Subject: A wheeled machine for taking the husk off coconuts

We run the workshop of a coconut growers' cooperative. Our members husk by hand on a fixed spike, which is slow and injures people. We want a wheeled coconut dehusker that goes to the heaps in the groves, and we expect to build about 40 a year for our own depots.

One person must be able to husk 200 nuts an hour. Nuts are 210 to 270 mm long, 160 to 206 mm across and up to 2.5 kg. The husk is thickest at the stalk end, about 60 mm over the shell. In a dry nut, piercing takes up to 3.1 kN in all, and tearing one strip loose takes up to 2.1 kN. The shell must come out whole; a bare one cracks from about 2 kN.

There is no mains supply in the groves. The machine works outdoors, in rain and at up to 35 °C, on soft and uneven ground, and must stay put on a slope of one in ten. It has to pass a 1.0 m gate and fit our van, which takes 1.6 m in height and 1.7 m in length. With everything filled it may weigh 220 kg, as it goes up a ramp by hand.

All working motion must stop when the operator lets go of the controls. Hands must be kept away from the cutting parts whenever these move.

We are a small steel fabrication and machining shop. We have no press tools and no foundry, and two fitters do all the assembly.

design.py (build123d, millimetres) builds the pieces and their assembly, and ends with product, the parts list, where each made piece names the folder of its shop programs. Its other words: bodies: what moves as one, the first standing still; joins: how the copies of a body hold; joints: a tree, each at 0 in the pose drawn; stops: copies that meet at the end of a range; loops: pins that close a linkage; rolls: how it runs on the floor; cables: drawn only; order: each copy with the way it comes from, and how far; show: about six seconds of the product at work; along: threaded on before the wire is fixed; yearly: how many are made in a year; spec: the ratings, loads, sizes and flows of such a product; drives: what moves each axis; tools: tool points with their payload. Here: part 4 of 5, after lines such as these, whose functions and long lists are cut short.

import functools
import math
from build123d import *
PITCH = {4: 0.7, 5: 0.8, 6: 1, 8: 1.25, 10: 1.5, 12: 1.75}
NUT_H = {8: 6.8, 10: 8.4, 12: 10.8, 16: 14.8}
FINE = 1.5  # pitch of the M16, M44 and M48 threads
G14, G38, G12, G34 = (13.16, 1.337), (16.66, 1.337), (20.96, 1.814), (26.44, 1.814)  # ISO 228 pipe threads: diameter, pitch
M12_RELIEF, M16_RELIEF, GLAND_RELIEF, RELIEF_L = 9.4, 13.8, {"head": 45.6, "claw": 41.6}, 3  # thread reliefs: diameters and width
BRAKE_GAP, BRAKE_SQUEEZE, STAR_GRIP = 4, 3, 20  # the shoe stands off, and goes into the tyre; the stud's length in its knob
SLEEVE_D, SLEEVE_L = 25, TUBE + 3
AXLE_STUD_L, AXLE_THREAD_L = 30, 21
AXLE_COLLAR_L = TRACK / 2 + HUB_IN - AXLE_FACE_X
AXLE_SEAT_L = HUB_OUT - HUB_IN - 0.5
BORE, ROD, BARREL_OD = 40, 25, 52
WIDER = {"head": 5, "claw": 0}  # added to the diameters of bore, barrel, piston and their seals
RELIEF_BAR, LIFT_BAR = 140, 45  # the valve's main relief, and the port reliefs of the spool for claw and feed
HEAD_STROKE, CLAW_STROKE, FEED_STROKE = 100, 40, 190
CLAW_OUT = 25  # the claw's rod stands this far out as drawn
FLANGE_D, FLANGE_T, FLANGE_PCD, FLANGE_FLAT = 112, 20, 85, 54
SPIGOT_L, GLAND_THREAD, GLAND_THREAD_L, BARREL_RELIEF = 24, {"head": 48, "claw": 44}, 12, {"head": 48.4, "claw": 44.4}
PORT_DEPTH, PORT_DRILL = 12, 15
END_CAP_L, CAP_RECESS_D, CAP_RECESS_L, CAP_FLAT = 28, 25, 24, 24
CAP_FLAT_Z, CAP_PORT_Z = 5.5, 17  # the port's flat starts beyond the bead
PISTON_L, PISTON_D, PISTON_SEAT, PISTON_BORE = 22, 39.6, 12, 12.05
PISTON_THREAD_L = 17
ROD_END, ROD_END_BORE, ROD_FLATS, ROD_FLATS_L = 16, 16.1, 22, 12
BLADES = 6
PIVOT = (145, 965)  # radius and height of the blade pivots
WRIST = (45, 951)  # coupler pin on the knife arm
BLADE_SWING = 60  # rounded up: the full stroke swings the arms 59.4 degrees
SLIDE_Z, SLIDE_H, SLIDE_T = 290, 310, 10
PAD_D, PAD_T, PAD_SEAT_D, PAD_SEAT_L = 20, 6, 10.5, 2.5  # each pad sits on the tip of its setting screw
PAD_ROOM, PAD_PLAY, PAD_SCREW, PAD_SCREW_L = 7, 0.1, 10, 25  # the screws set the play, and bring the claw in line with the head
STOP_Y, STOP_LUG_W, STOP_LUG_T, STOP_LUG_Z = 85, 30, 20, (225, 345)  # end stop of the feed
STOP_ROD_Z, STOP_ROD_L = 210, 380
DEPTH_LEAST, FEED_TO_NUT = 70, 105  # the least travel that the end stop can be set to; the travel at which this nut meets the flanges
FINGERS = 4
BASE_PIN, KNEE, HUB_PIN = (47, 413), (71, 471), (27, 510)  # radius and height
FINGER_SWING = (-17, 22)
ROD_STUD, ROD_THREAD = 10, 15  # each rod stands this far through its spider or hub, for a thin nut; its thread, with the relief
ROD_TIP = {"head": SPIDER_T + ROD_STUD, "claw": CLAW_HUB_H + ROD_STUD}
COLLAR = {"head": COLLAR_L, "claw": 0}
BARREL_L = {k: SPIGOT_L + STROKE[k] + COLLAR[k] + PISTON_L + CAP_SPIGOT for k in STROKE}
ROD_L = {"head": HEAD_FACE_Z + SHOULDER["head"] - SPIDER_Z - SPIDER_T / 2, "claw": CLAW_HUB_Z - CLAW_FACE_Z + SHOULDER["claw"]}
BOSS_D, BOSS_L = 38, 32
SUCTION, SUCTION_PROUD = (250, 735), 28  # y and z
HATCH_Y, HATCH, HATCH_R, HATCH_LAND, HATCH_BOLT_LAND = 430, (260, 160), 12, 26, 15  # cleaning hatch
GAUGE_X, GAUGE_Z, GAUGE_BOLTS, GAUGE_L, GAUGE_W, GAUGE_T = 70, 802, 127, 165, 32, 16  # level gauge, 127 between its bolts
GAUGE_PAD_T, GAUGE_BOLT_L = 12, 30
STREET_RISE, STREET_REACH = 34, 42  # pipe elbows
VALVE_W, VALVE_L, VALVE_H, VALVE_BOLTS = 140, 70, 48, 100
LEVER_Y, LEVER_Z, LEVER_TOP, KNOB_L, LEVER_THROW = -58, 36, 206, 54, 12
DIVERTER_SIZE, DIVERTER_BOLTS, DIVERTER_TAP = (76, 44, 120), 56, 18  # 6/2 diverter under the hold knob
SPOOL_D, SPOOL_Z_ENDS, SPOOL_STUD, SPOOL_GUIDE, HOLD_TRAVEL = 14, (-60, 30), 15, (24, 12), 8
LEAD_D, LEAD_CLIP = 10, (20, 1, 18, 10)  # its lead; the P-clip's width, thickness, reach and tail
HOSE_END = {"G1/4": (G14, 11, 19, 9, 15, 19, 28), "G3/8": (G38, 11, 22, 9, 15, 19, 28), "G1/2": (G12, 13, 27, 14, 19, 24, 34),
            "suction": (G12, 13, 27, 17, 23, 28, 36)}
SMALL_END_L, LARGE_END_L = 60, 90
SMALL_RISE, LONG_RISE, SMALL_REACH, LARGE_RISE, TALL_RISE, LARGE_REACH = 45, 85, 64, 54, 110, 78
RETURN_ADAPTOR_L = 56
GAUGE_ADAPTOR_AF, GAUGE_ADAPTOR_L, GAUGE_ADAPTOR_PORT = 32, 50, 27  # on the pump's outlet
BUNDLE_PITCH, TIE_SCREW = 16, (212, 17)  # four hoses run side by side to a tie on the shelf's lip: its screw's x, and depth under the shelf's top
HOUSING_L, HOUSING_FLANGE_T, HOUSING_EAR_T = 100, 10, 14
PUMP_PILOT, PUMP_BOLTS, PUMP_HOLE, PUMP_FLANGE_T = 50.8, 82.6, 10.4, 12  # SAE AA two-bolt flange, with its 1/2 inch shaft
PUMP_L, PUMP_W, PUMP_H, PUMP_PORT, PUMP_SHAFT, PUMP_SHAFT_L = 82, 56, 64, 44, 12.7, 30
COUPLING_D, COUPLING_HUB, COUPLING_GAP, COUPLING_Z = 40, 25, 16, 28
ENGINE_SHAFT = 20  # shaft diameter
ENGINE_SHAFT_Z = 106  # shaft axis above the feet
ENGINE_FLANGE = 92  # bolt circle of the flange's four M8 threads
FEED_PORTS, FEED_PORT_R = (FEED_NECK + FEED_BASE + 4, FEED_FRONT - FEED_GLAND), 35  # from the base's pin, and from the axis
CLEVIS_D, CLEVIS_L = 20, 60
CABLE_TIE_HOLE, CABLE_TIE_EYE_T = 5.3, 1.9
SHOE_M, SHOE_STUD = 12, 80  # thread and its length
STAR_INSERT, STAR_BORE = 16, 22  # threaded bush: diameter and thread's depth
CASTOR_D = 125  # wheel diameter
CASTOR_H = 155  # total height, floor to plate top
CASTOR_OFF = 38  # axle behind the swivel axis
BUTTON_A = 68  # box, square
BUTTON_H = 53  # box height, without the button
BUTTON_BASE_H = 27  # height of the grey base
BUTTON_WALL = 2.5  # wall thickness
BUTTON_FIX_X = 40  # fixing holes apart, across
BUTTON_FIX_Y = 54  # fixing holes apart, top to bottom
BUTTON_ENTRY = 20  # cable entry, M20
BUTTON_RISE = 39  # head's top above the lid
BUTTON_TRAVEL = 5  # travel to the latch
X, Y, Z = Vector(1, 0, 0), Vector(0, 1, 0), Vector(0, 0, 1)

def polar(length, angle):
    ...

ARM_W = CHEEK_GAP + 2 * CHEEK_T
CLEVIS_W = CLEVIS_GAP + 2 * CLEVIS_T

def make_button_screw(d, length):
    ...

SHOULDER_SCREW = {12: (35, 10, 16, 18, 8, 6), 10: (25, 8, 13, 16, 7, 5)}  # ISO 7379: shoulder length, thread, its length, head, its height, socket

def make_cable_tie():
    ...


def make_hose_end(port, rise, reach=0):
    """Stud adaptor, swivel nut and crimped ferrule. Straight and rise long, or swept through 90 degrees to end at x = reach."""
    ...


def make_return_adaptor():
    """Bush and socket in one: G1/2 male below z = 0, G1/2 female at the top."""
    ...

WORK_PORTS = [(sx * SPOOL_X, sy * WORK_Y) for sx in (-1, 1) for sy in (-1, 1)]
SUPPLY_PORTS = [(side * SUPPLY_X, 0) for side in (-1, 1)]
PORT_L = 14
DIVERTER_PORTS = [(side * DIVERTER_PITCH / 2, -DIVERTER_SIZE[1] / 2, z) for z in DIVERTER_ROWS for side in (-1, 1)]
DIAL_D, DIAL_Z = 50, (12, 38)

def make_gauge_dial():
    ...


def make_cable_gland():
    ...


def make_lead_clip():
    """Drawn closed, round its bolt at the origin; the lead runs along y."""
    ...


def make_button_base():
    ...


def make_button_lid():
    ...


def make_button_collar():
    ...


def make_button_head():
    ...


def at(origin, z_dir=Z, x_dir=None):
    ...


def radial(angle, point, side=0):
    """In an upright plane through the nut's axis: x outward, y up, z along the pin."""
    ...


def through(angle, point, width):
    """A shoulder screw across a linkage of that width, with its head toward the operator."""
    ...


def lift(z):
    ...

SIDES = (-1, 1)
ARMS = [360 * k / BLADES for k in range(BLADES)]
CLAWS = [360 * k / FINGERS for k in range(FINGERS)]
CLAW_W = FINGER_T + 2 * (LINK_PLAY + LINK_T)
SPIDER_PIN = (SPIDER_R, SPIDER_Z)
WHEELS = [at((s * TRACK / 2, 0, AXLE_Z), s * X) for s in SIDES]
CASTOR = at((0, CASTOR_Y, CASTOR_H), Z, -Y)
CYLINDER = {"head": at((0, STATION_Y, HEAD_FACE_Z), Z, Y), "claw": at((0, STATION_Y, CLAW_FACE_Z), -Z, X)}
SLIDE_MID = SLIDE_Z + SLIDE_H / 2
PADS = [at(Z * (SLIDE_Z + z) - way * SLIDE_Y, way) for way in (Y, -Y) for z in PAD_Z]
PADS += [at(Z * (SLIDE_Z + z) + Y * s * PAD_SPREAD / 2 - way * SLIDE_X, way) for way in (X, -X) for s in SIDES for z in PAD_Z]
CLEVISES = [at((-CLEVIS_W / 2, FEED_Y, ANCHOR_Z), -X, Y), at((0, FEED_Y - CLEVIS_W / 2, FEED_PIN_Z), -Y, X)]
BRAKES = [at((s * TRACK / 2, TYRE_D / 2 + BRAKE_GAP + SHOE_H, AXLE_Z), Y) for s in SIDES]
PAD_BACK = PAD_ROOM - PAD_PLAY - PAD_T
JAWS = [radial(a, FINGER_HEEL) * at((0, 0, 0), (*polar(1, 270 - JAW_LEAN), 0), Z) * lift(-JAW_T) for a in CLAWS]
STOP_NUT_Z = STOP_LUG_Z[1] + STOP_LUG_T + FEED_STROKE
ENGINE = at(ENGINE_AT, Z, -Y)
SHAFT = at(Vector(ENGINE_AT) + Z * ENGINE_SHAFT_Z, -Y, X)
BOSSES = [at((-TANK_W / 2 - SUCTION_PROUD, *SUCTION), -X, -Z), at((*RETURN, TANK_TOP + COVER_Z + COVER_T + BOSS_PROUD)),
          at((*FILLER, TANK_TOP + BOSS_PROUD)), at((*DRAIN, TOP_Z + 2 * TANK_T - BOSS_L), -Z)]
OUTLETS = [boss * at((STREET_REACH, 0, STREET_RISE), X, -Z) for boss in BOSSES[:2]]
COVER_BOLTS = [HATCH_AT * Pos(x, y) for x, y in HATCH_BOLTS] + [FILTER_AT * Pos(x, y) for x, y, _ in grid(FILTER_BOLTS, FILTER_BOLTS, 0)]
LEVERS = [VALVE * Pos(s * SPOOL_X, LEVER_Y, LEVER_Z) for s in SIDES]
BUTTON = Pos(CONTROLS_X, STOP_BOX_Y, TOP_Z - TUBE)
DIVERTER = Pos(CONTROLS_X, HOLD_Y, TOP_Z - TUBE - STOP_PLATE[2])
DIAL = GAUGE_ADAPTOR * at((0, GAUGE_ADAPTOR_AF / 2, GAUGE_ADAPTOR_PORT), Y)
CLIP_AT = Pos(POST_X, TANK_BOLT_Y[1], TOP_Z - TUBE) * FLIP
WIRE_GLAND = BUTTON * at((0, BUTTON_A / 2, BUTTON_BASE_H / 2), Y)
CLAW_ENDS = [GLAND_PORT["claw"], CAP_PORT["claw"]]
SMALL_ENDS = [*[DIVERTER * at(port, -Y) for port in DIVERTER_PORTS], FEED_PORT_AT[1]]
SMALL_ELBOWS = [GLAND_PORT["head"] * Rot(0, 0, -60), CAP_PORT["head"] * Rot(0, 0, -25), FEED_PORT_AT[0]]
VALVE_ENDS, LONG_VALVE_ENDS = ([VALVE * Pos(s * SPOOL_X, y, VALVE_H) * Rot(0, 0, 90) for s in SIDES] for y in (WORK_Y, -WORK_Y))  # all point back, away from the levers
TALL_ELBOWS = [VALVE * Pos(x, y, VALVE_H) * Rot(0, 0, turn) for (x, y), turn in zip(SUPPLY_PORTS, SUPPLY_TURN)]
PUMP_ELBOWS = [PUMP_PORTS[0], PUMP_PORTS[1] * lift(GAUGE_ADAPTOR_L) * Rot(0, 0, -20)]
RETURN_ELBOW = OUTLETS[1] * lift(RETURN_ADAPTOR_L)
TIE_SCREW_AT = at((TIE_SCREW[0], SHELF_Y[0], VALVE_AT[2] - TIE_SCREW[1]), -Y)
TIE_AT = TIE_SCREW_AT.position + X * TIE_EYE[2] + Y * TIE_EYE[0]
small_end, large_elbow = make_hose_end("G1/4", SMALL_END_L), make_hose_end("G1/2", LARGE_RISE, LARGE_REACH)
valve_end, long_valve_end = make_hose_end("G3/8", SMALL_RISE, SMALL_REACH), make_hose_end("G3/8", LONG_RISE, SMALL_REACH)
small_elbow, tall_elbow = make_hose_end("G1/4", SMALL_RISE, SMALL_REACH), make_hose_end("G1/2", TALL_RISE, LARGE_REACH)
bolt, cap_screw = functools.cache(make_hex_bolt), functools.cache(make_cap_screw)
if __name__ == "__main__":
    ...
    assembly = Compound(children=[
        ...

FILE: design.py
        DIAL * lift(DIAL_Z[1] - 5) * make_gauge_dial(),  # Gauge dial-1
        BUTTON * make_button_base(),  # Stop box-1
        BUTTON * make_button_lid(),  # Stop box lid-1
        BUTTON * make_button_collar(),  # Stop collar ring-1
        BUTTON * make_button_head(),  # Stop button-1
        *[BUTTON * Pos(-s * BUTTON_FIX_X / 2, s * BUTTON_FIX_Y / 2, BUTTON_WALL) * cap_screw(4, 8) for s in SIDES],  # Stop box screw
        WIRE_GLAND * make_cable_gland(),  # Cable gland-1
        CLIP_AT * make_lead_clip(),  # Lead clip-1
        # hose ends
        *[place * small_end for place in CLAW_ENDS],  # Claw hose end
        *[place * small_end for place in SMALL_ENDS],  # Small hose end
        *[place * small_elbow for place in SMALL_ELBOWS],  # Small hose elbow
        *[place * valve_end for place in VALVE_ENDS],  # Valve hose end
        *[place * long_valve_end for place in LONG_VALVE_ENDS],  # Long valve hose end
        *[place * tall_elbow for place in TALL_ELBOWS],  # Tall hose elbow
        PUMP_ELBOWS[0] * make_hose_end("suction", LARGE_RISE, LARGE_REACH),  # Suction hose elbow-1
        PUMP_ELBOWS[1] * large_elbow,  # Pump hose elbow-1
        OUTLETS[1] * make_return_adaptor(),  # Return adaptor-1
        RETURN_ELBOW * large_elbow,  # Return hose elbow-1
        OUTLETS[0] * make_hose_end("suction", LARGE_END_L),  # Suction hose end-1
        at(TIE_AT, -X, -Y) * make_cable_tie(),  # Cable tie-1
        TIE_SCREW_AT * lift(CABLE_TIE_EYE_T) * make_button_screw(5, 8),  # Tie screw-1
    ])


# ================================================================ the product
def xyz(v):
    return [round(c, 3) for c in Vector(v)]


def spot(place, x=0, y=0, z=0):
    return xyz((place * Pos(x, y, z)).position)


def way(place, v=Z):
    return xyz((place * Pos(v)).position - place.position)


def each(name, *numbers):
    """Copies of a piece: each("Pin", 3) is the first three, each("Pin", 2, 4) the second to the fourth."""
    first, last = (1, *numbers) if len(numbers) == 1 else numbers
    return [f"{name}-{k}" for k in range(first, last + 1)]


def pair(name, k):
    return each(name, 2 * k - 1, 2 * k)


def thread(male, size, start, end):
    d, pitch = size if isinstance(size, tuple) else (size, PITCH[size])
    start, end = ((0, 0, p) if isinstance(p, (int, float)) else p for p in (start, end))
    return {"male": male, "d": d, "pitch": pitch, "from": xyz(start), "to": xyz(end)}


def made(name, material, finish, folder=None, **more):
    return {name: {"folder": folder or name.lower().replace(" ", "_"), "material": material, "finish": finish, **more}}


def unit(name, material, finish, grams, *threads, **more):
    return {"bought": name, "material": material, "finish": finish, "grams": grams, **({"threads": list(threads)} if threads else {}), **more}


def hose_end(name, port, grams):
    return unit(name, "steel", "#c9b577 zinc steel", grams, thread(True, HOSE_END[port][0], 0, -HOSE_END[port][1]))


S235, S355 = "mild steel S235", "structural steel S355"
BLUE, YELLOW, WHITE, PALE = "#2f8fcb paint", "#d2a106 paint", "#e6e4e4 paint", "zinc steel"
M16 = (ROD_END, FINE)
GLAND_PORT_THREAD = thread(False, G14, (FLANGE_FLAT, 0, FLANGE_T / 2), (FLANGE_FLAT - PORT_DEPTH, 0, FLANGE_T / 2))
CAP_THREADS = [thread(False, G14, (CAP_FLAT, 0, CAP_PORT_Z), (CAP_RECESS_D / 2, 0, CAP_PORT_Z))]
ENGINE_NAME = "small petrol engine (four-stroke motor) 163 cc, 3.6 kW, shaft 20 mm"
CASTOR_NAME = "swivel castor with brake, 125 x 37 rubber, plate 100 x 85, 100 kg"
WHEEL_NAME = "motorcycle wheel 1.40 x 17, 36 spokes, with tyre 2.25-17 and tube, 110 kg"
BEARING_NAME = "BEARING 6202-2RS"  # sealed on both sides and greased for life, as the hubs have no seal
VALVE_NAME = f"two-spool monoblock hand valve, 40 l/min, open centre, spring centred, relief valve {RELIEF_BAR / 10} MPa, port reliefs {LIFT_BAR / 10} MPa on the first spool"
DIVERTER_NAME = "6/2 diverter valve, hand-pushed spool with spring return, G1/4, 25 l/min, 25 MPa"
FEED_NAME = "hydraulic cylinder 40/25 x 200, eye ends for 20 mm pins, 180 bar"
SHOE_NAME, STAR_NAME = "levelling foot M12 x 80, base 60, 500 kg", "star knob 63, M12 threaded bush, DIN 6336"
PUMP_NAME = "gear pump 2.7 cm3, clockwise, 4000 rpm, 20 MPa, SAE AA flange, G1/2 ports"
BUTTON_NAME = "emergency stop station 68 x 68, 40 mm head, 1 NO + 1 NC"
GAUGE_NAME = "oil level gauge, 127 between its M10 banjo bolts"
DIAL_NAME = "pressure gauge 50, 0 to 25 MPa, G1/4 at the back"
WRAPPED = ("mild steel strip with sintered bronze and PTFE lining", "tin-plated steel")

pieces = {}
for name in ("Cross member", "Beam cap", "Axle post", "Post cap", "Gusset", "Front post", "Top rail", "Top tie", "Mid post", "Base rail", "Deck", "Engine plate", "Tail plate",
             "Handle", "Column cap", "Anchor pad", "Outrigger", "Outrigger cap", "Stand plate", "Stand post", "Valve shelf", "Button plate", "Bell", "Bell rim", "Crown plate",
             "Pivot lug", "Claw lug", "Brake bar", "Brake lug"):
    pieces |= made(name, S235, BLUE)
for name in ("Column", "Column sleeve", "Rail sleeve", "Anchor", "Column lug", "Head bracket", "Claw plate", "Slide front", "Slide back", "Slide side", "Rib", "Feed cheek", "Feed lug", "Slide lug",
             "Claw hub"):
    pieces |= made(name, S355, BLUE)
for name in ("Tank shell", "Tank left end", "Tank right end", "Tank top", "Tank foot", "Gauge pad", "Hatch ring", "Hatch cover", "Filter ring", "Filter cover"):
    pieces |= made(name, S235, YELLOW)
for name in ("Arm cheek", "Blade block", "Coupler", "Claw link", "Finger", "Bearing spacer"):
    pieces |= made(name, S355, PALE)
for name in ("Wrist pin", "Spider pin", "Hub pin"):
    pieces |= made(name, "stainless steel 420", "stainless steel")
for name in ("Head spacer", "Claw spacer"):
    pieces |= made(name, S355, "blackened steel")
for kind in CYLINDER:
    top, tip = COLLAR[kind] + PISTON_L + PISTON_THREAD_L, -ROD_L[kind] - ROD_TIP[kind]
    mouth = (GLAND_THREAD[kind], FINE)
    pieces |= made(f"{kind.title()} barrel", S355, WHITE, threads=[thread(False, mouth, 0, GLAND_THREAD_L)])
    pieces |= made(f"{kind.title()} gland", S355, WHITE, threads=[thread(True, mouth, FLANGE_T + RELIEF_L, FLANGE_T + GLAND_THREAD_L), GLAND_PORT_THREAD])
    pieces |= made(f"{kind.title()} cap", S355, WHITE, threads=CAP_THREADS)
    pieces |= made(f"{kind.title()} piston", "steel C45", "steel")
    pieces |= made(f"{kind.title()} rod", "alloy steel 42CrMo4", "chrome", threads=[thread(True, 12, top - PISTON_THREAD_L + RELIEF_L - 1, top), thread(True, M16, tip, tip + ROD_THREAD - RELIEF_L)])
pieces |= {
    **made("Axle sleeve", S355, BLUE, threads=[thread(False, M16, 0, SLEEVE_L)]),
    **made("Stub axle", "alloy steel 42CrMo4", PALE, threads=[thread(True, M16, -RELIEF_L, -AXLE_STUD_L), thread(True, 12, AXLE_COLLAR_L + AXLE_SEAT_L + RELIEF_L, AXLE_COLLAR_L + AXLE_SEAT_L + AXLE_THREAD_L)]),
    **made("Stop collar", "steel C45", "steel"),
    **made("Spider", S355, PALE), **made("Seat pillar", S355, BLUE),
    **made("Blade", "stainless steel 420", "stainless steel"), **made("Jaw", "stainless steel 420", "stainless steel"),
    **made("Seat cup", "stainless steel 304", "stainless steel"), **made("Seat plate", "stainless steel 304", "stainless steel"),
    **made("Wear pad", "phosphor bronze", "bronze"),
    **made("Tank boss", S235, YELLOW, threads=[thread(False, G34, 0, BOSS_L)]),
    **made("Baffle", S235, "steel"), **made("Hatch gasket", "rubber NBR", "black rubber"), **made("Filter gasket", "rubber NBR", "black rubber"),
    # fasteners
    **{name: {"bought": size} for name, size in {
        "Stand bolt": "ISO4017 M8x30", "Castor bolt": "ISO4017 M8x20", "Tank bolt": "ISO4017 M8x55", "Engine bolt": "ISO4017 M8x35", "Valve bolt": "ISO4017 M8x16",
        "Cover bolt": "ISO4017 M6x12", "Head bolt": "ISO4017 M12x85", "Head flange bolt": "ISO4762 M10x45", "Claw flange bolt": "ISO4017 M10x70", "Diverter bolt": "ISO4017 M8x20",
        "Stand nut": "ISO7040 M8", "Castor nut": "ISO7040 M8", "Tank nut": "ISO7040 M8", "Engine nut": "ISO7040 M8", "Link nut": "ISO7040 M8", "Pivot nut": "ISO7040 M10",
        "Axle nut": "ISO7040 M12", "Head nut": "ISO7040 M12", "Piston nut": "ISO7040 M12", "Spider nut": "ISO4035 M16x1.5", "Hub nut": "ISO4035 M16x1.5",
        "Brake nut": "ISO4035 M12", "Seat screw": "ISO7380 M8x20", "Head flange washer": "ISO7089 M10", "Clevis washer": "ISO7089 M20",
        "Stop nut": "ISO4032 M12", "Stop rod": f"ROD M12x{STOP_ROD_L}", "Axle washer": "ISO7089 M12", "Engine washer": "ISO7089 M8",
        "Castor washer": "ISO7089 M8", "Cover washer": "ISO7089 M6", "Pad screw": f"ISO4017 M{PAD_SCREW}x{PAD_SCREW_L}", "Pad nut": f"ISO4035 M{PAD_SCREW}",
        "Blade screw": "ISO7380 M6x16", "Jaw screw": "ISO7380 M5x12", "Tie screw": "ISO7380 M5x8", "Housing screw": "ISO4762 M8x20", "Pump screw": "ISO4762 M10x25", "Stop box screw": "ISO4762 M4x8",
        "Engine set screw": "ISO4026 M5x8", "Pump set screw": "ISO4026 M5x12"}.items()},
    **{name: {"bought": "DIN6799 8", "flexible": True} for name in ("Wrist clip", "Spider clip", "Hub clip")},
    "Pivot screw": unit("shoulder screw 12 x 35, M10, ISO 7379, 12.9", "alloy steel 12.9", PALE, 54, thread(True, 10, -3, -SHOULDER_SCREW[12][2])),
    "Link screw": unit("shoulder screw 10 x 25, M8, ISO 7379, 12.9", "alloy steel 12.9", "blackened steel", 30, thread(True, 8, -3, -SHOULDER_SCREW[10][2])),
    "Pivot washer": unit("shim ring 12 x 18 x 1, steel, DIN 988", "steel strip, cold rolled", "steel", 1.11),
    "Link washer": unit("shim ring 10 x 16 x 1.5, steel, DIN 988", "steel strip, cold rolled", "steel", 1.44),
    "Clevis pin": unit("clevis pin ISO2341 B 20 x 60, 5 mm cross hole, zinc-plated", "free-cutting steel", PALE, 173),
    "Split pin": unit("split pin 5 x 32, zinc-plated, ISO 1234", "mild steel", PALE, 5.7, set=True),
    "Cable tie": unit("nylon hose tie 4.8 x 200 with an eye for M5, 220 N", "pa66", "natural white nylon", 1.53),
    "Engine key": unit("parallel key DIN6885 A 5 x 5 x 40, steel C45", "steel C45", "bright steel", 7.6),
    "Pump key": unit("square key 3.2 x 3.2 x 19, steel C45", "steel C45", "bright steel", 1.5),
    **{name: unit("tube end plug for tube 40 x 40 x 3", "polyethylene", "black plastic", 9) for name in ("Tube plug", "Brake bar plug")},
    # bushes and seals
    "Pivot bush": unit("wrapped composite bush 12 x 14 x 20", *WRAPPED, 6.1),
    "Coupler bush": unit("wrapped composite bush 10 x 12 x 20", *WRAPPED, 5.2),
    **{name: unit("wrapped composite bush 10 x 12 x 10", *WRAPPED, 2.6) for name in ("Spider bush", "Lug bush", "Finger bush")},
    "Guide bush": unit("wrapped composite bush 25 x 28 x 20", *WRAPPED, 18.7),
    "Rod seal": unit("hydraulic rod seal 25 x 33 x 5, NBR 90 u-cup, 160 bar", "rubber NBR", "black rubber", 1.75),
    "Wiper": unit("rod wiper 25 x 33 x 4", "rubber NBR", "black rubber", 1.4),
    "Head piston seal": unit("compact piston seal 45 x 34 x 4.2, NBR, double acting, 160 bar", "rubber NBR", "black rubber", 4),
    "Claw piston seal": unit("compact piston seal 40 x 29 x 4.2, NBR, double acting, 160 bar", "rubber NBR", "black rubber", 3.5),
    "Head wear band": unit("split guide ring 45 x 42 x 9.5, bronze-filled PTFE", "PTFE", "brown plastic", 5.6, flexible=True),
    "Claw wear band": unit("split guide ring 40 x 37 x 9.5, bronze-filled PTFE", "PTFE", "brown plastic", 5, flexible=True),
    "Head gland O-ring": {"bought": "ORING 39x3", "material": "rubber NBR"}, "Claw gland O-ring": {"bought": "ORING 34x3", "material": "rubber NBR"}, "Piston O-ring": {"bought": "ORING 12x2", "material": "rubber NBR"},
    # wheels
    "Tyre": unit(WHEEL_NAME, "rubber", "black rubber", 2800), "Spoked rim": unit(WHEEL_NAME, "steel", "chrome", 2200), "Wheel hub": unit(WHEEL_NAME, "aluminium", "aluminium", 600),
    "Bearing inner ring": unit(BEARING_NAME, "bearing steel 100Cr6", "steel", 11), "Bearing outer ring": unit(BEARING_NAME, "bearing steel 100Cr6", "steel", 34),
    "Castor plate": unit(CASTOR_NAME, "zinc steel", PALE, 304), "Castor fork": unit(CASTOR_NAME, "zinc steel", PALE, 513),
    "Castor wheel": unit(CASTOR_NAME, "rubber", "grey", 376), "Castor pedal": unit(CASTOR_NAME, "zinc steel", "black lacquer", 70),
    "Brake screw": unit(SHOE_NAME, "zinc steel", PALE, 94.6, thread(True, SHOE_M, 0, SHOE_STUD)), "Brake shoe": unit(SHOE_NAME, "pa6", "black plastic", 15.3),
    "Brake knob": unit(STAR_NAME, "pa6, glass-filled", "black plastic", 64.5), "Brake knob insert": unit(STAR_NAME, "zinc steel", PALE, 15.1, thread(False, SHOE_M, 0, STAR_BORE)),
    # feed cylinder
    "Feed barrel": unit(FEED_NAME, "steel", BLUE, 2583, *[thread(False, G14, (x, 0, FEED_PORT_R), (x, 0, FEED_PORT_R - PORT_DEPTH)) for x in FEED_PORTS]),
    "Feed rod": unit(FEED_NAME, "steel, hard chromed", "chrome", 1660),
    # power pack
    "Engine": unit(ENGINE_NAME, "cast aluminium", "aluminium", 10900,
                   *[thread(False, 8, (-18, y, ENGINE_SHAFT_Z + z), (0, y, ENGINE_SHAFT_Z + z)) for y, z in (polar(ENGINE_FLANGE / 2, 45 + 90 * k) for k in range(4))]),
    "Engine covers": unit(ENGINE_NAME, "pressed steel", "black paint", 2100), "Fuel tank": unit(ENGINE_NAME, "steel", "#7a1410 paint", 900),
    "Crankshaft": unit(ENGINE_NAME, "forged steel", "steel", 250),
    "Engine hub": unit("jaw coupling hub 19/24, bore 20 with keyway", "steel", "blackened steel", 190, thread(False, 5, (0, -ENGINE_SHAFT / 2, COUPLING_HUB / 2), (0, -COUPLING_D / 2, COUPLING_HUB / 2))),
    "Pump hub": unit("jaw coupling hub 19/24, bore 12.7 with keyway", "steel", "blackened steel", 230, thread(False, 5, (0, -PUMP_SHAFT / 2, COUPLING_HUB / 2), (0, -COUPLING_D / 2, COUPLING_HUB / 2))),
    "Coupling star": unit("jaw coupling element 19/24, 17 N m", "polyurethane", "red plastic", 10),
    "Pump housing": unit("pump bell housing, SAE J609 A engine flange to SAE AA, piloted at both ends, 100 long", "cast aluminium", "aluminium", 650,
                         *[thread(False, 10, (s * PUMP_BOLTS / 2, 0, HOUSING_L), (s * PUMP_BOLTS / 2, 0, HOUSING_L - HOUSING_EAR_T)) for s in SIDES]),
    "Gear pump": unit(PUMP_NAME, "aluminium", "aluminium", 1150, *[thread(False, G12, (0, s * PUMP_H / 2, PUMP_PORT), (0, s * (PUMP_H / 2 - PORT_L), PUMP_PORT)) for s in SIDES]),
    "Pump shaft": unit(PUMP_NAME, "steel", "steel", 65),
    # tank fittings
    "Pipe elbow": unit("street elbow G3/4 male x G1/2 female", "malleable iron", YELLOW, 230, thread(True, G34, 0, -13), thread(False, G12, (STREET_REACH, 0, STREET_RISE), (STREET_REACH - PORT_L, 0, STREET_RISE))),
    "Suction strainer": unit("suction strainer G3/4, 125 micron, 25 l/min", "stainless steel", "stainless steel", 140, thread(True, G34, 0, -13)),
    "Return filter": unit("in-tank return filter element G3/4, 25 micron, with bypass", "steel", PALE, 220, thread(True, G34, 0, -13)),
    "Filler breather": unit("filler breather G3/4, 40 micron", "steel", YELLOW, 90, thread(True, G34, 0, -13)),
    "Drain plug": unit("screw plug DIN908 G3/4, steel, hexagon socket 12, with its seal", S235, PALE, 80, thread(True, G34, -2.7, -16)),
    "Level gauge": unit(GAUGE_NAME, "aluminium", "#ddd8bc paint", 135), "Level glass": unit(GAUGE_NAME, "polyamide", "#2c2612 plastic", 25),
    "Gauge bolt": unit(f"banjo bolt M10 x {GAUGE_BOLT_L} with seals", "steel", "steel", 24, thread(True, 10, -GAUGE_T, -GAUGE_BOLT_L)),
    # controls
    "Valve body": unit(VALVE_NAME, "cast iron", "#57503f paint", 3300,
                       *[thread(False, size, (x, y, VALVE_H), (x, y, VALVE_H - PORT_L)) for size, ports in ((G38, WORK_PORTS), (G12, SUPPLY_PORTS)) for x, y in ports],
                       *[thread(False, 8, (s * VALVE_BOLTS / 2, 0, 0), (s * VALVE_BOLTS / 2, 0, 16)) for s in SIDES]),
    "Lever housing": unit(VALVE_NAME, "aluminium", "aluminium", 120), "Lever boot": unit(VALVE_NAME, "rubber", "black rubber", 12),
    "Lever": unit(VALVE_NAME, "steel", PALE, 170), "Lever knob": unit(VALVE_NAME, "bakelite", "black plastic", 20), "Lever screw": unit(VALVE_NAME, "steel", "blackened steel", 2),
    "Diverter": unit(DIVERTER_NAME, "cast iron", "black paint", 2100, *[thread(False, G14, port, Vector(port) + Y * PORT_DEPTH) for port in DIVERTER_PORTS],
                     *[thread(False, 8, (s * DIVERTER_BOLTS / 2, 0, 0), (s * DIVERTER_BOLTS / 2, 0, -DIVERTER_TAP)) for s in SIDES]),
    "Diverter spool": unit(DIVERTER_NAME, "steel", "chrome", 120, thread(True, 10, SPOOL_Z_ENDS[1], SPOOL_Z_ENDS[1] + SPOOL_STUD)),
    "Hold knob": unit("mushroom knob 50, M10", "bakelite", "black plastic", 40, thread(False, 10, 0, SPOOL_STUD + 3)),
    "Gauge adaptor": unit("gauge adaptor G1/2 male x G1/2 female, G1/4 side port, 25 MPa", "steel", "#c9b577 zinc steel", 280, thread(True, G12, 0, -13),
                          thread(False, G12, GAUGE_ADAPTOR_L, GAUGE_ADAPTOR_L - PORT_L),
                          thread(False, G14, (0, GAUGE_ADAPTOR_AF / 2, GAUGE_ADAPTOR_PORT), (0, GAUGE_ADAPTOR_AF / 2 - 11, GAUGE_ADAPTOR_PORT))),
    "Return adaptor": unit("extension adaptor G1/2 male x G1/2 female, 56 long", "steel", "#c9b577 zinc steel", 220, thread(True, G12, 0, -13),
                           thread(False, G12, RETURN_ADAPTOR_L, RETURN_ADAPTOR_L - PORT_L)),
    "Pressure gauge": unit(DIAL_NAME, "steel", "black paint", 110, thread(True, G14, 0, -11)), "Gauge dial": unit(DIAL_NAME, "aluminium", "white paint", 5),
    "Stop box": unit(BUTTON_NAME, "abs", "grey plastic", 71, thread(False, (BUTTON_ENTRY, FINE), (0, BUTTON_A / 2, BUTTON_BASE_H / 2), (0, BUTTON_A / 2 - BUTTON_WALL, BUTTON_BASE_H / 2))),
    "Stop box lid": unit(BUTTON_NAME, "abs", "yellow plastic", 40), "Stop collar ring": unit(BUTTON_NAME, "pa6", "black plastic", 14), "Stop button": unit(BUTTON_NAME, "pa6", "red plastic", 14),
    "Cable gland": unit("cable gland M20 x 1.5, cable 7 to 13 mm, nylon, IP68", "PA6", "black plastic", 10, thread(True, (BUTTON_ENTRY, FINE), 0, -8)),
    "Lead clip": unit("P-clip 10 mm, band 20 wide, plastic-coated steel, M8", "zinc steel", "black plastic", 13),
    "Claw hose end": hose_end("straight hose end DN6 with sealed G1/4 restrictor adaptor, 1.5 mm orifice, 225 bar", "G1/4", 75),
    "Small hose end": hose_end("straight hose end DN6 with sealed G1/4 stud adaptor, 225 bar", "G1/4", 75),
    "Small hose elbow": hose_end("90 degree hose end DN6 with sealed G1/4 stud adaptor, 225 bar", "G1/4", 90),
    "Valve hose end": hose_end("90 degree hose end DN6 with sealed G3/8 stud adaptor, 225 bar", "G3/8", 110),
    "Long valve hose end": hose_end("long 90 degree hose end DN6 with sealed G3/8 stud adaptor, 225 bar", "G3/8", 125),
    "Tall hose elbow": hose_end("long 90 degree hose end DN12 with sealed G1/2 stud adaptor, 160 bar", "G1/2", 230),
    **{name: hose_end("90 degree hose end DN12 with sealed G1/2 stud adaptor, 160 bar", "G1/2", 200) for name in ("Pump hose elbow", "Return hose elbow")},
    "Suction hose end": hose_end("straight hose end DN16 with sealed G1/2 stud adaptor, 130 bar", "suction", 200),
    "Suction hose elbow": hose_end("90 degree hose end DN16 with sealed G1/2 stud adaptor, 130 bar", "suction", 230),
    "Coconut": unit("coconut in its husk", "coir fibre", "#86683a", 1600, prop=True),
}

ARM_NUMBERS, FINGER_NUMBERS = range(1, BLADES + 1), range(1, FINGERS + 1)
GLANDS, BARRELS, CAPS, RODS, PISTONS, WEAR_BANDS, PISTON_SEALS, GLAND_RINGS = (
    [f"{owner} {name}-1" for owner in ("Head", "Claw")] for name in ("gland", "barrel", "cap", "rod", "piston", "wear band", "piston seal", "gland O-ring"))


def shell_of(k):
    return [GLANDS[k - 1], BARRELS[k - 1], CAPS[k - 1], GLAND_RINGS[k - 1], *[f"{name}-{k}" for name in ("Guide bush", "Rod seal", "Wiper")]]


def rod_of(k):
    return [RODS[k - 1], PISTONS[k - 1], WEAR_BANDS[k - 1], PISTON_SEALS[k - 1], *[f"{name}-{k}" for name in ("Piston O-ring", "Piston nut")]]


bodies = {
    "frame": ["Cross member-1"],
    "spider": [*rod_of(1), "Stop collar-1", "Spider-1", "Spider nut-1", *each("Spider bush", BLADES)],
    **{f"arm {k}": [*pair("Arm cheek", k), *pair("Blade screw", k), *pair("Wrist clip", k), *[f"{name}-{k}" for name in ("Blade block", "Blade", "Pivot screw", "Pivot washer", "Pivot nut", "Wrist pin")]] for k in ARM_NUMBERS},
    **{f"coupler {k}": [f"Coupler-{k}", f"Coupler bush-{k}", f"Spider pin-{k}", *pair("Spider clip", k)] for k in ARM_NUMBERS},
    "carriage": ["Claw plate-1", "Slide front-1", "Slide back-1", "Slide lug-1", *each("Slide side", 2), *each("Rib", 2), *each("Claw lug", FINGERS), *each("Lug bush", FINGERS),
                 *[copy for name in ("Wear pad", "Pad screw", "Pad nut") for copy in each(name, len(PADS))],
                 *shell_of(2), *each("Claw spacer", 4), *each("Claw flange bolt", 4), *each("Claw hose end", 2),
                 *each("Seat pillar", 4), *each("Seat screw", 4), "Seat plate-1", "Seat cup-1", "Coconut-1",
                 *each("Feed cheek", 2), *each("Feed lug", 2), "Feed barrel-1", "Clevis pin-2", "Clevis washer-2", "Split pin-2", "Small hose end-7", "Small hose elbow-3"],
    "depth stop": ["Stop nut-3"], "stop lock": ["Stop nut-4"],
    "claw hub": [*rod_of(2), "Claw hub-1", "Hub nut-1", *each("Hub pin", FINGERS), *each("Hub clip", 2 * FINGERS)],
    **{f"finger {k}": [f"Finger-{k}", f"Jaw-{k}", *pair("Jaw screw", k), *pair("Finger bush", k)] for k in FINGER_NUMBERS},
    **{f"link {k}": [*pair("Claw link", k), *pair("Link screw", k), *pair("Link washer", k), *pair("Link nut", k)] for k in FINGER_NUMBERS},
    **{side: [f"Tyre-{k}", f"Spoked rim-{k}", f"Wheel hub-{k}", *pair("Bearing outer ring", k)] for k, side in ((1, "left wheel"), (2, "right wheel"))},
    **{side: [f"Brake {name}-{k}" for name in ("screw", "shoe", "nut", "knob", "knob insert")] for k, side in ((1, "left brake"), (2, "right brake"))},
    "castor fork": ["Castor fork-1"], "castor wheel": ["Castor wheel-1"], "castor pedal": ["Castor pedal-1"],
    "pump drive": ["Crankshaft-1", "Engine key-1", "Engine hub-1", "Engine set screw-1", "Coupling star-1", "Pump hub-1", "Pump set screw-1", "Pump key-1", "Pump shaft-1"],
    "claw lever": ["Lever-1", "Lever knob-1"], "head lever": ["Lever-2", "Lever knob-2"], "hold knob": ["Diverter spool-1", "Hold knob-1"], "stop button": ["Stop button-1"],
}

# All welds are MIG fillets or butt seams, but for the stainless seat's TIG; those of tank and barrels are oil-tight.
welds = [("Column-1", other) for other in ("Cross member-1", "Column cap-1", "Anchor pad-1", "Column lug-1", *each("Column sleeve", 3))]
welds += [("Anchor pad-1", "Cross member-1"), ("Outrigger-1", "Cross member-1"), ("Outrigger-1", "Outrigger cap-1"), ("Outrigger-1", "Stand plate-1"), ("Stand post-1", "Stand plate-2"),
          ("Stand post-1", "Valve shelf-1"), ("Top rail-2", "Button plate-1"), ("Bell-1", "Bell rim-1"), ("Bell-1", "Crown plate-1"), ("Claw plate-1", "Slide front-1"), ("Slide back-1", "Slide lug-1"),
          ("Seat plate-1", "Seat cup-1")]
for k in (1, 2):
    welds += [("Cross member-1", f"{name}-{k}") for name in ("Beam cap", "Axle post", "Gusset", "Front post", "Base rail")]
    welds += [(f"Axle post-{k}", f"{name}-{k}") for name in ("Axle sleeve", "Post cap", "Gusset")]
    welds += [(f"Front post-{k}", f"{name}-{k}") for name in ("Gusset", "Top rail")] + [(f"Top rail-{k}", f"Rail sleeve-{n}") for n in (k, k + 2)]
    welds += [(f"Base rail-{k}", other) for other in (f"Mid post-{k}", "Deck-1", "Engine plate-1", "Tail plate-1", "Handle-1", "Brake bar-1")]
    welds += [("Anchor pad-1", f"Anchor-{k}"), ("Brake bar-1", f"Brake lug-{k}"), *[(f"Feed cheek-{k}", other) for other in ("Slide front-1", *each("Feed lug", 2))]]
    welds += [(f"Top rail-{k}", "Top tie-1"), (f"Top rail-{k}", "Top tie-2"), (f"Mid post-{k}", "Top tie-1"), (f"Head bracket-{k}", "Bell-1"), (f"Head bracket-{k}", "Bell rim-1"),
              (f"Slide side-{k}", "Slide front-1"), (f"Slide side-{k}", "Slide back-1"), (f"Rib-{k}", "Slide front-1"), (f"Rib-{k}", "Claw plate-1")]
welds += [("Bell rim-1", lug) for lug in each("Pivot lug", BLADES)] + [("Claw plate-1", lug) for lug in each("Claw lug", FINGERS)] + list(zip(BARRELS, CAPS))
welds += [(f"Blade block-{k}", cheek) for k in ARM_NUMBERS for cheek in pair("Arm cheek", k)]
welds += [("Tank shell-1", other) for other in ("Tank left end-1", "Tank right end-1", "Tank top-1", "Baffle-1", "Gauge pad-1", "Tank boss-4", *each("Tank foot", 4))]
welds += [("Tank top-1", other) for other in ("Tank left end-1", "Tank right end-1", "Hatch ring-1", "Filter ring-1", "Tank boss-3")]
welds += [("Tank left end-1", "Tank boss-1"), ("Filter cover-1", "Tank boss-2")]

presses = [(f"{bush}-{k}", seat) for k in ARM_NUMBERS for bush, seat in (("Pivot bush", f"Pivot lug-{k}"), ("Coupler bush", f"Coupler-{k}"), ("Spider bush", "Spider-1"))]
presses += [(f"Lug bush-{k}", f"Claw lug-{k}") for k in FINGER_NUMBERS] + [(bush, f"Finger-{k}") for k in FINGER_NUMBERS for bush in pair("Finger bush", k)]
presses += list(zip(each("Guide bush", 2), GLANDS))
presses += [(ring_, f"Wheel hub-{k}") for k in (1, 2) for ring_ in pair("Bearing outer ring", k)]
presses += [*zip(GLAND_RINGS, GLANDS), *zip(each("Rod seal", 2), GLANDS), *zip(PISTON_SEALS, PISTONS)]  # sprung into their grooves, not pressed
presses += list(zip(each("Tube plug", 4), ("Top rail-1", "Base rail-1", "Top rail-2", "Base rail-2"))) + [(plug, "Brake bar-1") for plug in each("Brake bar plug", 2)]


def joint(name, kind, on, moves, place, span=None, axis=Z, **more):
    return {"name": name, "type": kind, "on": on, "moves": moves, "at": spot(place), "axis": way(place, axis), **({"range": list(span)} if span else {}), **more}


STOP_WOUND = 360 * (DEPTH_LEAST - FEED_STROKE) / PITCH[12]  # degrees by which the end stop's nuts can be run down their rod
BRAKE_ON = 360 * (BRAKE_GAP + BRAKE_SQUEEZE) / PITCH[SHOE_M]

joints = [
    joint("head", "slide", "frame", "spider", CYLINDER["head"], (0, HEAD_STROKE), -Z),
    joint("feed", "slide", "frame", "carriage", lift(SLIDE_MID), (0, FEED_STROKE)),
    joint("depth stop", "screw", "frame", "depth stop", Pos(0, STOP_Y, STOP_NUT_Z), (STOP_WOUND, 0), pitch=PITCH[12], holds_by=["Stop nut-4", "Stop nut-3"]),
    joint("stop lock", "screw", "frame", "stop lock", Pos(0, STOP_Y, STOP_NUT_Z + NUT_H[12]), (STOP_WOUND, 360), pitch=PITCH[12],
          after={"depth stop": STOP_WOUND}, holds_by=["Stop nut-4", "Stop nut-3"]),
    joint("claw", "slide", "carriage", "claw hub", CYLINDER["claw"], (CLAW_OUT - CLAW_STROKE, CLAW_OUT)),
    *[joint(f"blade {k}", "hinge", "frame", f"arm {k}", radial(a, PIVOT), (0, BLADE_SWING)) for k, a in enumerate(ARMS, 1)],
    *[joint(f"wrist {k}", "hinge", f"arm {k}", f"coupler {k}", radial(a, WRIST)) for k, a in enumerate(ARMS, 1)],
    *[joint(f"finger {k}", "hinge", "claw hub", f"finger {k}", radial(a, HUB_PIN), FINGER_SWING) for k, a in enumerate(CLAWS, 1)],
    *[joint(f"link {k}", "hinge", "carriage", f"link {k}", radial(a, BASE_PIN)) for k, a in enumerate(CLAWS, 1)],
    joint("left wheel", "hinge", "frame", "left wheel", WHEELS[0], axis=-Z), joint("right wheel", "hinge", "frame", "right wheel", WHEELS[1]),
    *[joint(name, "screw", "frame", name, BRAKES[k - 1], (0, BRAKE_ON), -Z, pitch=PITCH[SHOE_M], holds_by=[f"Brake shoe-{k}", f"Tyre-{k}"]) for k, name in ((1, "left brake"), (2, "right brake"))],
    joint("castor swivel", "hinge", "frame", "castor fork", CASTOR),
    joint("castor wheel", "hinge", "castor fork", "castor wheel", CASTOR * Pos(-CASTOR_OFF, 0, CASTOR_D / 2 - CASTOR_H), axis=Y),
    joint("castor brake", "hinge", "castor fork", "castor pedal", CASTOR * Pos(-CASTOR_OFF - 0.2 * CASTOR_D, 0, 0.99 * CASTOR_D - CASTOR_H + 6), (0, 15), -Y, holds_by=["Castor pedal-1", "Castor fork-1"]),
    joint("engine", "hinge", "frame", "pump drive", SHAFT),
    *[joint(name, "hinge", "frame", name, LEVERS[k - 1], (-LEVER_THROW, LEVER_THROW), X, holds_by=[f"Lever-{k}", f"Lever housing-{k}"]) for k, name in ((1, "claw lever"), (2, "head lever"))],
    joint("hold knob", "slide", "frame", "hold knob", DIVERTER, (0, HOLD_TRAVEL), -Z, holds_by=["Diverter spool-1", "Diverter-1"]),
    joint("stop button", "slide", "frame", "stop button", BUTTON * lift(BUTTON_H + BUTTON_RISE), (0, BUTTON_TRAVEL), -Z, holds_by=["Stop button-1", "Stop collar ring-1"]),
]
loops = [{"between": [f"coupler {k}", "spider"], "at": spot(radial(a, SPIDER_PIN)), "axis": way(radial(a, SPIDER_PIN))} for k, a in enumerate(ARMS, 1)]
loops += [{"between": [f"link {k}", f"finger {k}"], "at": spot(radial(a, KNEE)), "axis": way(radial(a, KNEE))} for k, a in enumerate(CLAWS, 1)]


# ---------------------------------------------------------------- order of assembly
def put(copies, direction=None, travel=60, **more):
    step = {"put": [copies] if isinstance(copies, str) else list(copies), **more}
    return step | ({"from": xyz(direction), "travel": travel} if direction is not None else {})


def thread_in(copy, *moves):
    return put(copy, path=[xyz(move) for move in moves])


def group(name, *steps):
    return {"group": name, "steps": list(steps)}


def both(name, travel=60):
    """The left copy from the left, the right one from the right."""
    return [put(f"{name}-1", -X, travel), put(f"{name}-2", X, travel)]


def along(place, v=Z):
    return Vector(way(place, v))


def cylinder_steps(k, kind):
    inward = along(CYLINDER[kind])
    return [
        # the cap is tacked while the barrel is screwed home on its gland, so that both ports point the same way
        group(f"{kind} barrel", put(BARRELS[k - 1]), put(CAPS[k - 1], inward, 20)),
        group(f"{kind} piston", put(PISTONS[k - 1]), put(WEAR_BANDS[k - 1], -inward, 20), put(PISTON_SEALS[k - 1], inward, 20)),
        # the piston's O-ring goes on the rod first, oiled, with the thread taped over; the piston's lead-in then closes on it
        group(f"{kind} cylinder", put(GLANDS[k - 1]), put(f"Guide bush-{k}", inward, 70), put(f"Rod seal-{k}", -inward, 20), put(f"Wiper-{k}", -inward, 20), put(GLAND_RINGS[k - 1], inward, 20),
              put(RODS[k - 1], -inward, 300), *([put("Stop collar-1", inward)] if COLLAR[kind] else []), put(f"Piston O-ring-{k}", inward), put(f"@{kind} piston", inward),
              put(f"Piston nut-{k}", inward, 30), put(f"@{kind} barrel", inward, BARREL_L[kind] + 20))]


def arm_steps(k, angle):
    pin, out = along(radial(angle, WRIST)), along(radial(angle, WRIST), X)
    return [group(f"coupler {k}", put(f"Coupler-{k}"), put(f"Coupler bush-{k}", pin, 30)),
            group(f"arm {k}", put(f"Blade block-{k}"), put(pair("Arm cheek", k), Z), put(f"Blade-{k}", -Z), put(pair("Blade screw", k), -Z, 30), put(f"@coupler {k}", Z),
                  put(f"Wrist pin-{k}", -pin, 45), put(pair("Wrist clip", k), out, 20))]


def spider_steps(k, angle):
    pin, out = along(radial(angle, WRIST)), along(radial(angle, WRIST), X)
    return [put(f"@arm {k}", out, 120), put(f"Spider pin-{k}", pin, 28), put(pair("Spider clip", k), out, 20)]


def screw_steps(name, k, place):
    return [put(f"{name} washer-{k}", along(place), 20), put(f"{name} screw-{k}", along(place), 55), put(f"{name} nut-{k}", -along(place), 20)]


def finger_steps(k, angle):
    pin, out = along(radial(angle, KNEE)), along(radial(angle, KNEE), X)
    return [group(f"finger {k}", put(f"Finger-{k}"), put(pair("Finger bush", k), pin, 20), put(f"Jaw-{k}", -along(JAWS[k - 1]), 30), put(pair("Jaw screw", k), -along(JAWS[k - 1]), 20)),
            put(f"@finger {k}", Z, 100), put(f"Hub pin-{k}", -pin, 35), put(pair("Hub clip", k), out, 30)]


def link_steps(k, angle):
    pin, out = along(radial(angle, KNEE)), along(radial(angle, KNEE), X)
    return [*[thread_in(link, out * 25, pin * side * 80) for link, side in zip(pair("Claw link", k), SIDES)],
            *screw_steps("Link", 2 * k - 1, through(angle, BASE_PIN, CLAW_W)), *screw_steps("Link", 2 * k, through(angle, KNEE, CLAW_W))]


def clevis_steps(k):
    head = along(CLEVISES[k - 1])
    return [put(f"Clevis pin-{k}", head, CLEVIS_L + 5), thread_in(f"Clevis washer-{k}", -head * (CLEVIS_L - CLEVIS_W + 0.5), -Z * 100, X * 80), put(f"Split pin-{k}", Z, 40)]


def brake_steps(k):
    return [put([f"Brake screw-{k}", f"Brake shoe-{k}"], -Y, 90), put(f"Brake nut-{k}", Y, 30), put([f"Brake knob-{k}", f"Brake knob insert-{k}"], Y, 30)]


def pad_steps(k):
    """The screw goes in with its nut on; the pad slides on to its tip from the nearer end of the carriage."""
    inward, end = along(PADS[k - 1]), Z if k % 2 == 0 else -Z
    return [group(f"pad screw {k}", put(f"Pad screw-{k}"), put(f"Pad nut-{k}", inward, 25)),
            thread_in(f"@pad screw {k}", -inward * (PAD_BACK + PAD_SEAT_L + SLIDE_T + 0.3), end * 60), thread_in(f"Wear pad-{k}", inward * 10, end * 60)]


def wheel_steps(k):
    out = along(WHEELS[k - 1])
    bearing = [[f"Bearing inner ring-{n}", f"Bearing outer ring-{n}"] for n in (2 * k - 1, 2 * k)]
    return [group(f"wheel {k}", put([f"Wheel hub-{k}", f"Spoked rim-{k}", f"Tyre-{k}"]), put(bearing[0], -out, 30), put(f"Bearing spacer-{k}", out, 90), put(bearing[1], out, 30)),
            put(f"Stub axle-{k}", out), put(f"@wheel {k}", out, 130), put(f"Axle washer-{k}", out, 30), put(f"Axle nut-{k}", out, 30)]


def ends_steps(name, places, travel=20):
    return [put(f"{name}-{k}", along(place), travel) for k, place in enumerate(places, 1)]


# Every thread without a lock nut gets medium-strength thread glue, the barrels, stub axles, seat pillars and brake knobs too; pipe threads get sealant.
order = [
    # the chassis is welded and painted first
    put("Cross member-1"), *both("Beam cap"), put("Column-1", Z), put(each("Column sleeve", 3), X), put("Column cap-1", Z), put("Anchor pad-1", -Y), put(each("Anchor", 2), -Y), put("Column lug-1", Y),
    put(each("Base rail", 2), Y), put(each("Axle post", 2), Z), *both("Axle sleeve"), put(each("Post cap", 2), Z), put(each("Front post", 2), Z), put(each("Gusset", 2), -Y),
    put("Deck-1", Y, 10), put("Engine plate-1", Z), put("Tail plate-1", -Z), put(each("Mid post", 2), Z), put(each("Top rail", 2), Z), put(each("Top tie", 2), Z), put("Handle-1", Z),
    put(each("Rail sleeve", 4), Z), put("Outrigger-1", -Y), put("Outrigger cap-1", -Y), put("Stand plate-1", Z), put("Button plate-1", -Z), put(each("Tube plug", 4), Y, 30),
    put("Brake bar-1", -Z), put(each("Brake lug", 2), -Y), *both("Brake bar plug", 30),
    put(["Castor plate-1", "Castor fork-1", "Castor wheel-1", "Castor pedal-1"], -Z), put(each("Castor nut", 2), -X, 30), put(each("Castor nut", 3, 4), X, 30),
    put(each("Castor washer", 4), Z, 20), put(each("Castor bolt", 4), Z, 30),
    *cylinder_steps(1, "head"), *cylinder_steps(2, "claw"),
    # the carriage goes over the column's top, each pad stuck on its screw with grease; the screws are set and locked once the head is on
    group("carriage", put("Slide front-1"), put("Claw plate-1", -Y), put(each("Rib", 2), -Z), put(each("Slide side", 2), Y), put("Slide back-1", Y), put("Slide lug-1", Y), put(each("Claw lug", FINGERS), Z),
          put(each("Feed cheek", 2), -Y), put(each("Feed lug", 2), Z, 80),
          *[put(f"Lug bush-{k}", along(radial(a, BASE_PIN)), 20) for k, a in enumerate(CLAWS, 1)],
          put(each("Claw spacer", 4), -Z, 30), put("@claw cylinder", -Z, 250), put(each("Seat pillar", 4), Z), put(each("Claw flange bolt", 4), -Z, 80),
          *[step for k in range(1, len(PADS) + 1) for step in pad_steps(k)], put(["Feed barrel-1", "Feed rod-1"], -Z, 300), *clevis_steps(2)),
    put("@carriage", Z, 1050), *clevis_steps(1),
    put("Stop nut-1", Y, 40), put("Stop nut-2", Y, 40), put("Stop rod-1", Z, STOP_ROD_L + 10), put("Stop nut-3", Z), put("Stop nut-4", Z),
    group("fingers", put("Claw hub-1"), *[step for k, a in enumerate(CLAWS, 1) for step in finger_steps(k, a)]),
    put("@fingers", Z, 100), put("Hub nut-1", Z, 100), *[step for k, a in enumerate(CLAWS, 1) for step in link_steps(k, a)],
    group("seat", put("Seat plate-1"), put("Seat cup-1", Z)), put("@seat", Z, 100), put(each("Seat screw", 4), Z, 30),
    # the head; a socket runs the spider's nut up between the blades, while a spanner through a window holds the rod's flats
    *[step for k, a in enumerate(ARMS, 1) for step in arm_steps(k, a)],
    group("knives", put("Spider-1"), *[put(f"Spider bush-{k}", along(radial(a, SPIDER_PIN)), 12) for k, a in enumerate(ARMS, 1)], *[step for k, a in enumerate(ARMS, 1) for step in spider_steps(k, a)]),
    group("head", put("Bell-1"), put("Crown plate-1", -Z, 200), put("Bell rim-1", -Z), put(each("Pivot lug", BLADES), -Z), put(each("Head bracket", 2), Y),
          *[put(f"Pivot bush-{k}", along(radial(a, PIVOT)), 30) for k, a in enumerate(ARMS, 1)],
          put(each("Head spacer", 4), Z, 20), put("@head cylinder", Z, 220), put(each("Head flange washer", 4), Z, 20), put(each("Head flange bolt", 4), Z),
          put("@knives", -Z, 150), put("Spider nut-1", -Z, 220),
          *[step for k, a in enumerate(ARMS, 1) for step in screw_steps("Pivot", k, through(a, PIVOT, ARM_W))]),
    put("@head", -Y, 120), put(each("Head bolt", 3), X, 100), put(each("Head nut", 3), -X, 30),
    # engine and pump
    group("pump", put(["Gear pump-1", "Pump shaft-1"]), put("Pump key-1", Z, 20), put("Pump hub-1", Y), put("Pump set screw-1", -Z, 20)),
    group("power pack", put(["Engine-1", "Engine covers-1", "Fuel tank-1", "Crankshaft-1"]), put("Engine key-1", Z, 20), put("Engine hub-1", -Y), put("Engine set screw-1", -Z, 20),
          put("Coupling star-1", -Y, 30), put("Pump housing-1", -Y, 100), put(each("Housing screw", 4), -Y, 110), put("@pump", -Y, 80), put(each("Pump screw", 2), -Y, 100),
          *ends_steps("Suction hose elbow", PUMP_ELBOWS[:1]), put("Gauge adaptor-1", Z, 20), put(["Pressure gauge-1", "Gauge dial-1"], X, 30), *ends_steps("Pump hose elbow", PUMP_ELBOWS[1:])),
    thread_in("@power pack", Z * 20, Y * 60), put(each("Engine bolt", 4), -Z, 50),
    *[thread_in(f"{name}-{k}", Z * 16, side * 50) for name in ("Engine washer", "Engine nut") for k, side in enumerate((-X, -X, X, X), 1)],
    *brake_steps(1), *brake_steps(2), *wheel_steps(1), *wheel_steps(2),
    # the tank is welded, leak-tested and painted, then fitted out through its hatch
    group("filter", put("Filter cover-1"), put("Tank boss-2", Z, 40), put("Return filter-1", -Z, 30)),
    group("tank", put("Tank shell-1"), put("Gauge pad-1", Y), put("Baffle-1", Z, 280), put("Tank left end-1", -X), put("Tank right end-1", X), put("Tank top-1", Z),
          put(["Hatch ring-1", "Filter ring-1"], Z), *[put(f"Tank boss-{k}", along(BOSSES[k - 1]), 40) for k in (1, 3, 4)], put(each("Tank foot", 2), -Y), put(each("Tank foot", 3, 4), Y),
          thread_in("Suction strainer-1", X * 95, Y * (HATCH_Y - SUCTION[0]), Z * 300), put(each("Cover washer", len(COVER_BOLTS)), Z, 20), put(["Hatch gasket-1", "Filter gasket-1"], Z),
          put("Hatch cover-1", Z), put("@filter", Z, 260), put(each("Cover bolt", len(COVER_BOLTS)), Z, 30), *ends_steps("Pipe elbow", BOSSES[:2]), put("Filler breather-1", Z),
          put("Drain plug-1", -Z), put(["Level gauge-1", "Level glass-1"], -Y), put(each("Gauge bolt", 2), -Y, 40)),
    put("@tank", Z, 300), put(each("Tank bolt", 4), Z), put("Lead clip-1", -Z, 30), put(each("Tank nut", 4), -Z, 30),
    # controls and hoses
    group("stand", put("Stand plate-2"), put("Stand post-1", Z), put("Valve shelf-1", Z),
          put(["Valve body-1", *[copy for name in ("Lever housing", "Lever boot", "Lever", "Lever knob") for copy in each(name, 2)], *each("Lever screw", 4)], Z),
          put(each("Valve bolt", 2), -Z, 30)),
    put("@stand", -Y, 250), put(each("Stand bolt", 2), Z, 40), put(each("Stand nut", 2), -Z, 50),
    put("Stop box-1", Z, 30), put(each("Stop box screw", 2), Z, 40), put("Cable gland-1", Y, 30), put(["Stop box lid-1", "Stop collar ring-1", "Stop button-1"], Z, 40),
    put(["Diverter-1", "Diverter spool-1"], -Z), put(each("Diverter bolt", 2), Z, 30), put("Hold knob-1", Z, 30),
    *ends_steps("Claw hose end", CLAW_ENDS), *ends_steps("Small hose end", SMALL_ENDS), *ends_steps("Small hose elbow", SMALL_ELBOWS, 60), *ends_steps("Valve hose end", VALVE_ENDS),
    *ends_steps("Long valve hose end", LONG_VALVE_ENDS), *ends_steps("Tall hose elbow", TALL_ELBOWS), *ends_steps("Suction hose end", OUTLETS[:1]),
    *ends_steps("Return adaptor", OUTLETS[1:]), *ends_steps("Return hose elbow", [RETURN_ELBOW]), put("Cable tie-1", -Y), put("Tie screw-1", -Y, 30),
    thread_in("Coconut-1", Z * 30, (-X - Y) * 150),
]


# ---------------------------------------------------------------- hoses and wire
def ferrule(place, rise, reach=0):
    """Where the hose leaves a hose end."""
    return place * Location((reach, 0, rise), (0, 90 if reach else 0, 0))


def headings(stations):
    """The way a smooth line runs through each station but the first and the last."""
    return [((b - a) / (b - a).length**2 + (c - b) / (c - b).length**2).normalized() for a, b, c in zip(stations, stations[1:], stations[2:])]


def lay(d, start, points, end, moving=0):
    """A hose from one ferrule through the points to another; the last few (moving) go with the carriage."""
    stations = [start.position, *map(Vector, points), end.position]
    ways = [along(start), *headings(stations), -along(end)]
    return {"d": d, "finish": "black rubber", "through": [["carriage" if k >= len(stations) - moving else "frame", xyz(p), xyz(w)] for k, (p, w) in enumerate(zip(stations, ways))]}


def strand(right, up):
    """One of the four hoses from the diverter, as far as the tie; right and up are 1 or -1, its place in the bundle."""
    middle = [*map(Vector, BUNDLE), TIE_AT, TIE_AT - Z * 40]
    sides = [(X - heading * heading.X).normalized() for heading in headings(middle)]
    return [p + (side * right + side.cross(heading) * -up) * BUNDLE_PITCH / 2 for p, side, heading in zip(middle[1:], sides, headings(middle))]


SMALL_HOSE, LARGE_HOSE, SUCTION_HOSE = (HOSE_END[kind][4] for kind in ("G1/4", "G1/2", "suction"))
BUNDLE = [(291, 171, 537), (200, 64, 553), (155, 29, 597), (150, -45, 651), (164, -143, 588)]
small = [ferrule(place, SMALL_RISE, SMALL_REACH) for place in SMALL_ELBOWS]
straight = [ferrule(place, SMALL_END_L) for place in SMALL_ENDS]
claw = [ferrule(place, SMALL_END_L) for place in CLAW_ENDS]
rear = [ferrule(place, SMALL_RISE, SMALL_REACH) for place in VALVE_ENDS]
front = [ferrule(place, LONG_RISE, SMALL_REACH) for place in LONG_VALVE_ENDS]
tall = [ferrule(place, TALL_RISE, LARGE_REACH) for place in TALL_ELBOWS]
pump = [ferrule(place, LARGE_RISE, LARGE_REACH) for place in PUMP_ELBOWS]
KILL_SWITCH = ENGINE * Pos(-166, 0, ENGINE_SHAFT_Z) * Rot(25, 0, 0) * at((0, 165, 0), Y)

# Supply: the engine (3.6 kW, 3600 rpm) turns the gear pump, 9 l/min; at the relief valve's 140 bar that takes 2.5 kW.
#   tank > strainer > suction hose (0.75 m/s) > pump > gauge > pressure hose > valve inlet; valve outlet > return hose > filter > tank, under the oil's surface.
#   outer spool: both ports > head cylinder, 22.3 kN out. At the linkage's weakest, 93 mm a radian, that is 345 N m on each of the six arms at once.
#                Its lever is pushed to open the blades, which takes the hand away from them.
#   inner spool: both ports, relieved at 45 bar > diverter. With the hold knob up they reach the claw, 3.4 kN, which its restrictors slow to 60 mm/s.
#                Only while the other hand holds the knob down do they reach the feed, 5.6 kN; piercing takes 4.0 kN with greased pads and 5.2 with dry ones.
#                A centred spool, or the diverter, traps the oil and holds each axis.
# Cycle: close the claw until it cradles the nut; lift until the blades' flanges stop the nut; close the claw again, whose teeth now bite, as the blades hold
#   the nut down; open the blades; lower the gripped nut; gather the blades; open the claw. At 12 s a nut the oil takes up about 300 W, and runs 20 to 30 K above the air.
# Hoses: compact wire braid; DN6 225 bar, DN12 160 bar; least bend radius 40 (DN6), 70 (DN12) and 75 (DN16). Those to the carriage are cut for its lowest place, and hang slack above it.
# Electrics: no battery, board or sensor. The stop button's latching NO contact earths the engine's magneto through one two-core lead, 2 x 1.5 mm2, which stops pump and drives.
# The blades have no guard: levers and hold knob spring back, and all motion stops when they are let go.
cables = [
    lay(SUCTION_HOSE, ferrule(OUTLETS[0], LARGE_END_L), [(-287, 263, 517), (-305, 269, 432), (-315, 280, 341), (-292, 301, 273), (-242, 333, 232)], pump[0]),  # suction
    lay(LARGE_HOSE, pump[1], [(85, 295, 460), (152, 215, 540), (148, 120, 640), (155, 60, 692)], tall[0]),  # pressure
    lay(LARGE_HOSE, tall[1], [(358, 80, 672), (374, 135, 600), (388, 215, 545), (399, 320, 600), (385, 340, 700), (369, 320, 758), (339, 270, 825)],
        ferrule(RETURN_ELBOW, LARGE_RISE, LARGE_REACH)),  # return
    lay(SMALL_HOSE, rear[1], [(282, 85, 699), (255, 56, 819), (226, 0, 934), (184, -55, 1026), (129, -110, 1130), (81, -150, 1222)], small[1]),  # head, out
    lay(SMALL_HOSE, front[1], [(263, 38, 713), (225, 30, 780), (196, -19, 861), (170, -70, 983), (143, -104, 1062), (107, -139, 1140)], small[0]),  # head, in
    lay(SMALL_HOSE, front[0], [(238, 40, 658), (243, 95, 606)], straight[0]),  # to the diverter: close, or lift
    lay(SMALL_HOSE, rear[0], [(261, 68, 621), (293, 113, 593)], straight[1]),  # to the diverter: open, or lower
    lay(SMALL_HOSE, straight[2], [*strand(-1, 1), (196, -200, 452), (252, -191, 314), (234, -230, 274), (182, -275, 298), (164, -273, 322)], claw[0], 5),  # claw, close
    lay(SMALL_HOSE, straight[3], [*strand(1, 1), (203, -176, 288), (187, -149, 170), (214, -191, 109), (231, -253, 114), (188, -290, 191), (140, -269, 218)], claw[1], 7),  # claw, open
    lay(SMALL_HOSE, straight[4], [*strand(-1, -1), (171, -158, 289), (139, -108, 160), (92, -150, 121), (57, -205, 175), (72, -184, 279), (83, -140, 360)], small[2], 7),  # feed, up
    lay(SMALL_HOSE, straight[5], [*strand(1, -1), (265, -176, 295), (247, -155, 243), (190, -115, 232), (158, -105, 249)], straight[6], 5),  # feed, down
    lay(LEAD_D, WIRE_GLAND * lift(27), [(278, 237, 642), (243, 270, 641), (232, 341, 622), (226, 445, 618), (210, 570, 622), (210, 640, 622), (206, 747, 594), (200, 740, 485), (150, 695, 417)],
        KILL_SWITCH),  # stop button
]

PISTON_AREA, ANNULUS = math.pi * BORE**2 / 4, math.pi * (BORE**2 - ROD**2) / 4
STALL = {"head": RELIEF_BAR / 10 * math.pi * (BORE + WIDER["head"])**2 / 4, "claw": LIFT_BAR / 10 * ANNULUS, "feed": LIFT_BAR / 10 * PISTON_AREA}
RATED = {k: round(0.95 * force, -1) for k, force in STALL.items()}  # less the seals' friction
CLAW_TO_NUT = 2
product = {
    "name": "Wheeled hydraulic coconut dehusker",
    "yearly": 40,
    "pieces": pieces,
    "bodies": bodies,
    "joins": [[a, b, "weld"] for a, b in welds] + [[a, b, "press"] for a, b in presses] + [["Coconut-1", "Seat cup-1", "rests"]],
    "joints": joints,
    "loops": loops,
    "stops": [{"joint": "head", "at": 0, "between": [PISTONS[0], CAPS[0]]}, {"joint": "head", "at": HEAD_STROKE, "between": ["Stop collar-1", GLANDS[0]]},
              {"joint": "claw", "at": CLAW_OUT, "between": [PISTONS[1], CAPS[1]]}, {"joint": "claw", "at": CLAW_OUT - CLAW_STROKE, "between": [PISTONS[1], GLANDS[1]]},
              {"joint": "feed", "at": 0, "between": ["Slide front-1", "Anchor pad-1"]}, {"joint": "feed", "at": FEED_STROKE, "between": ["Slide lug-1", "Stop nut-3"]}],
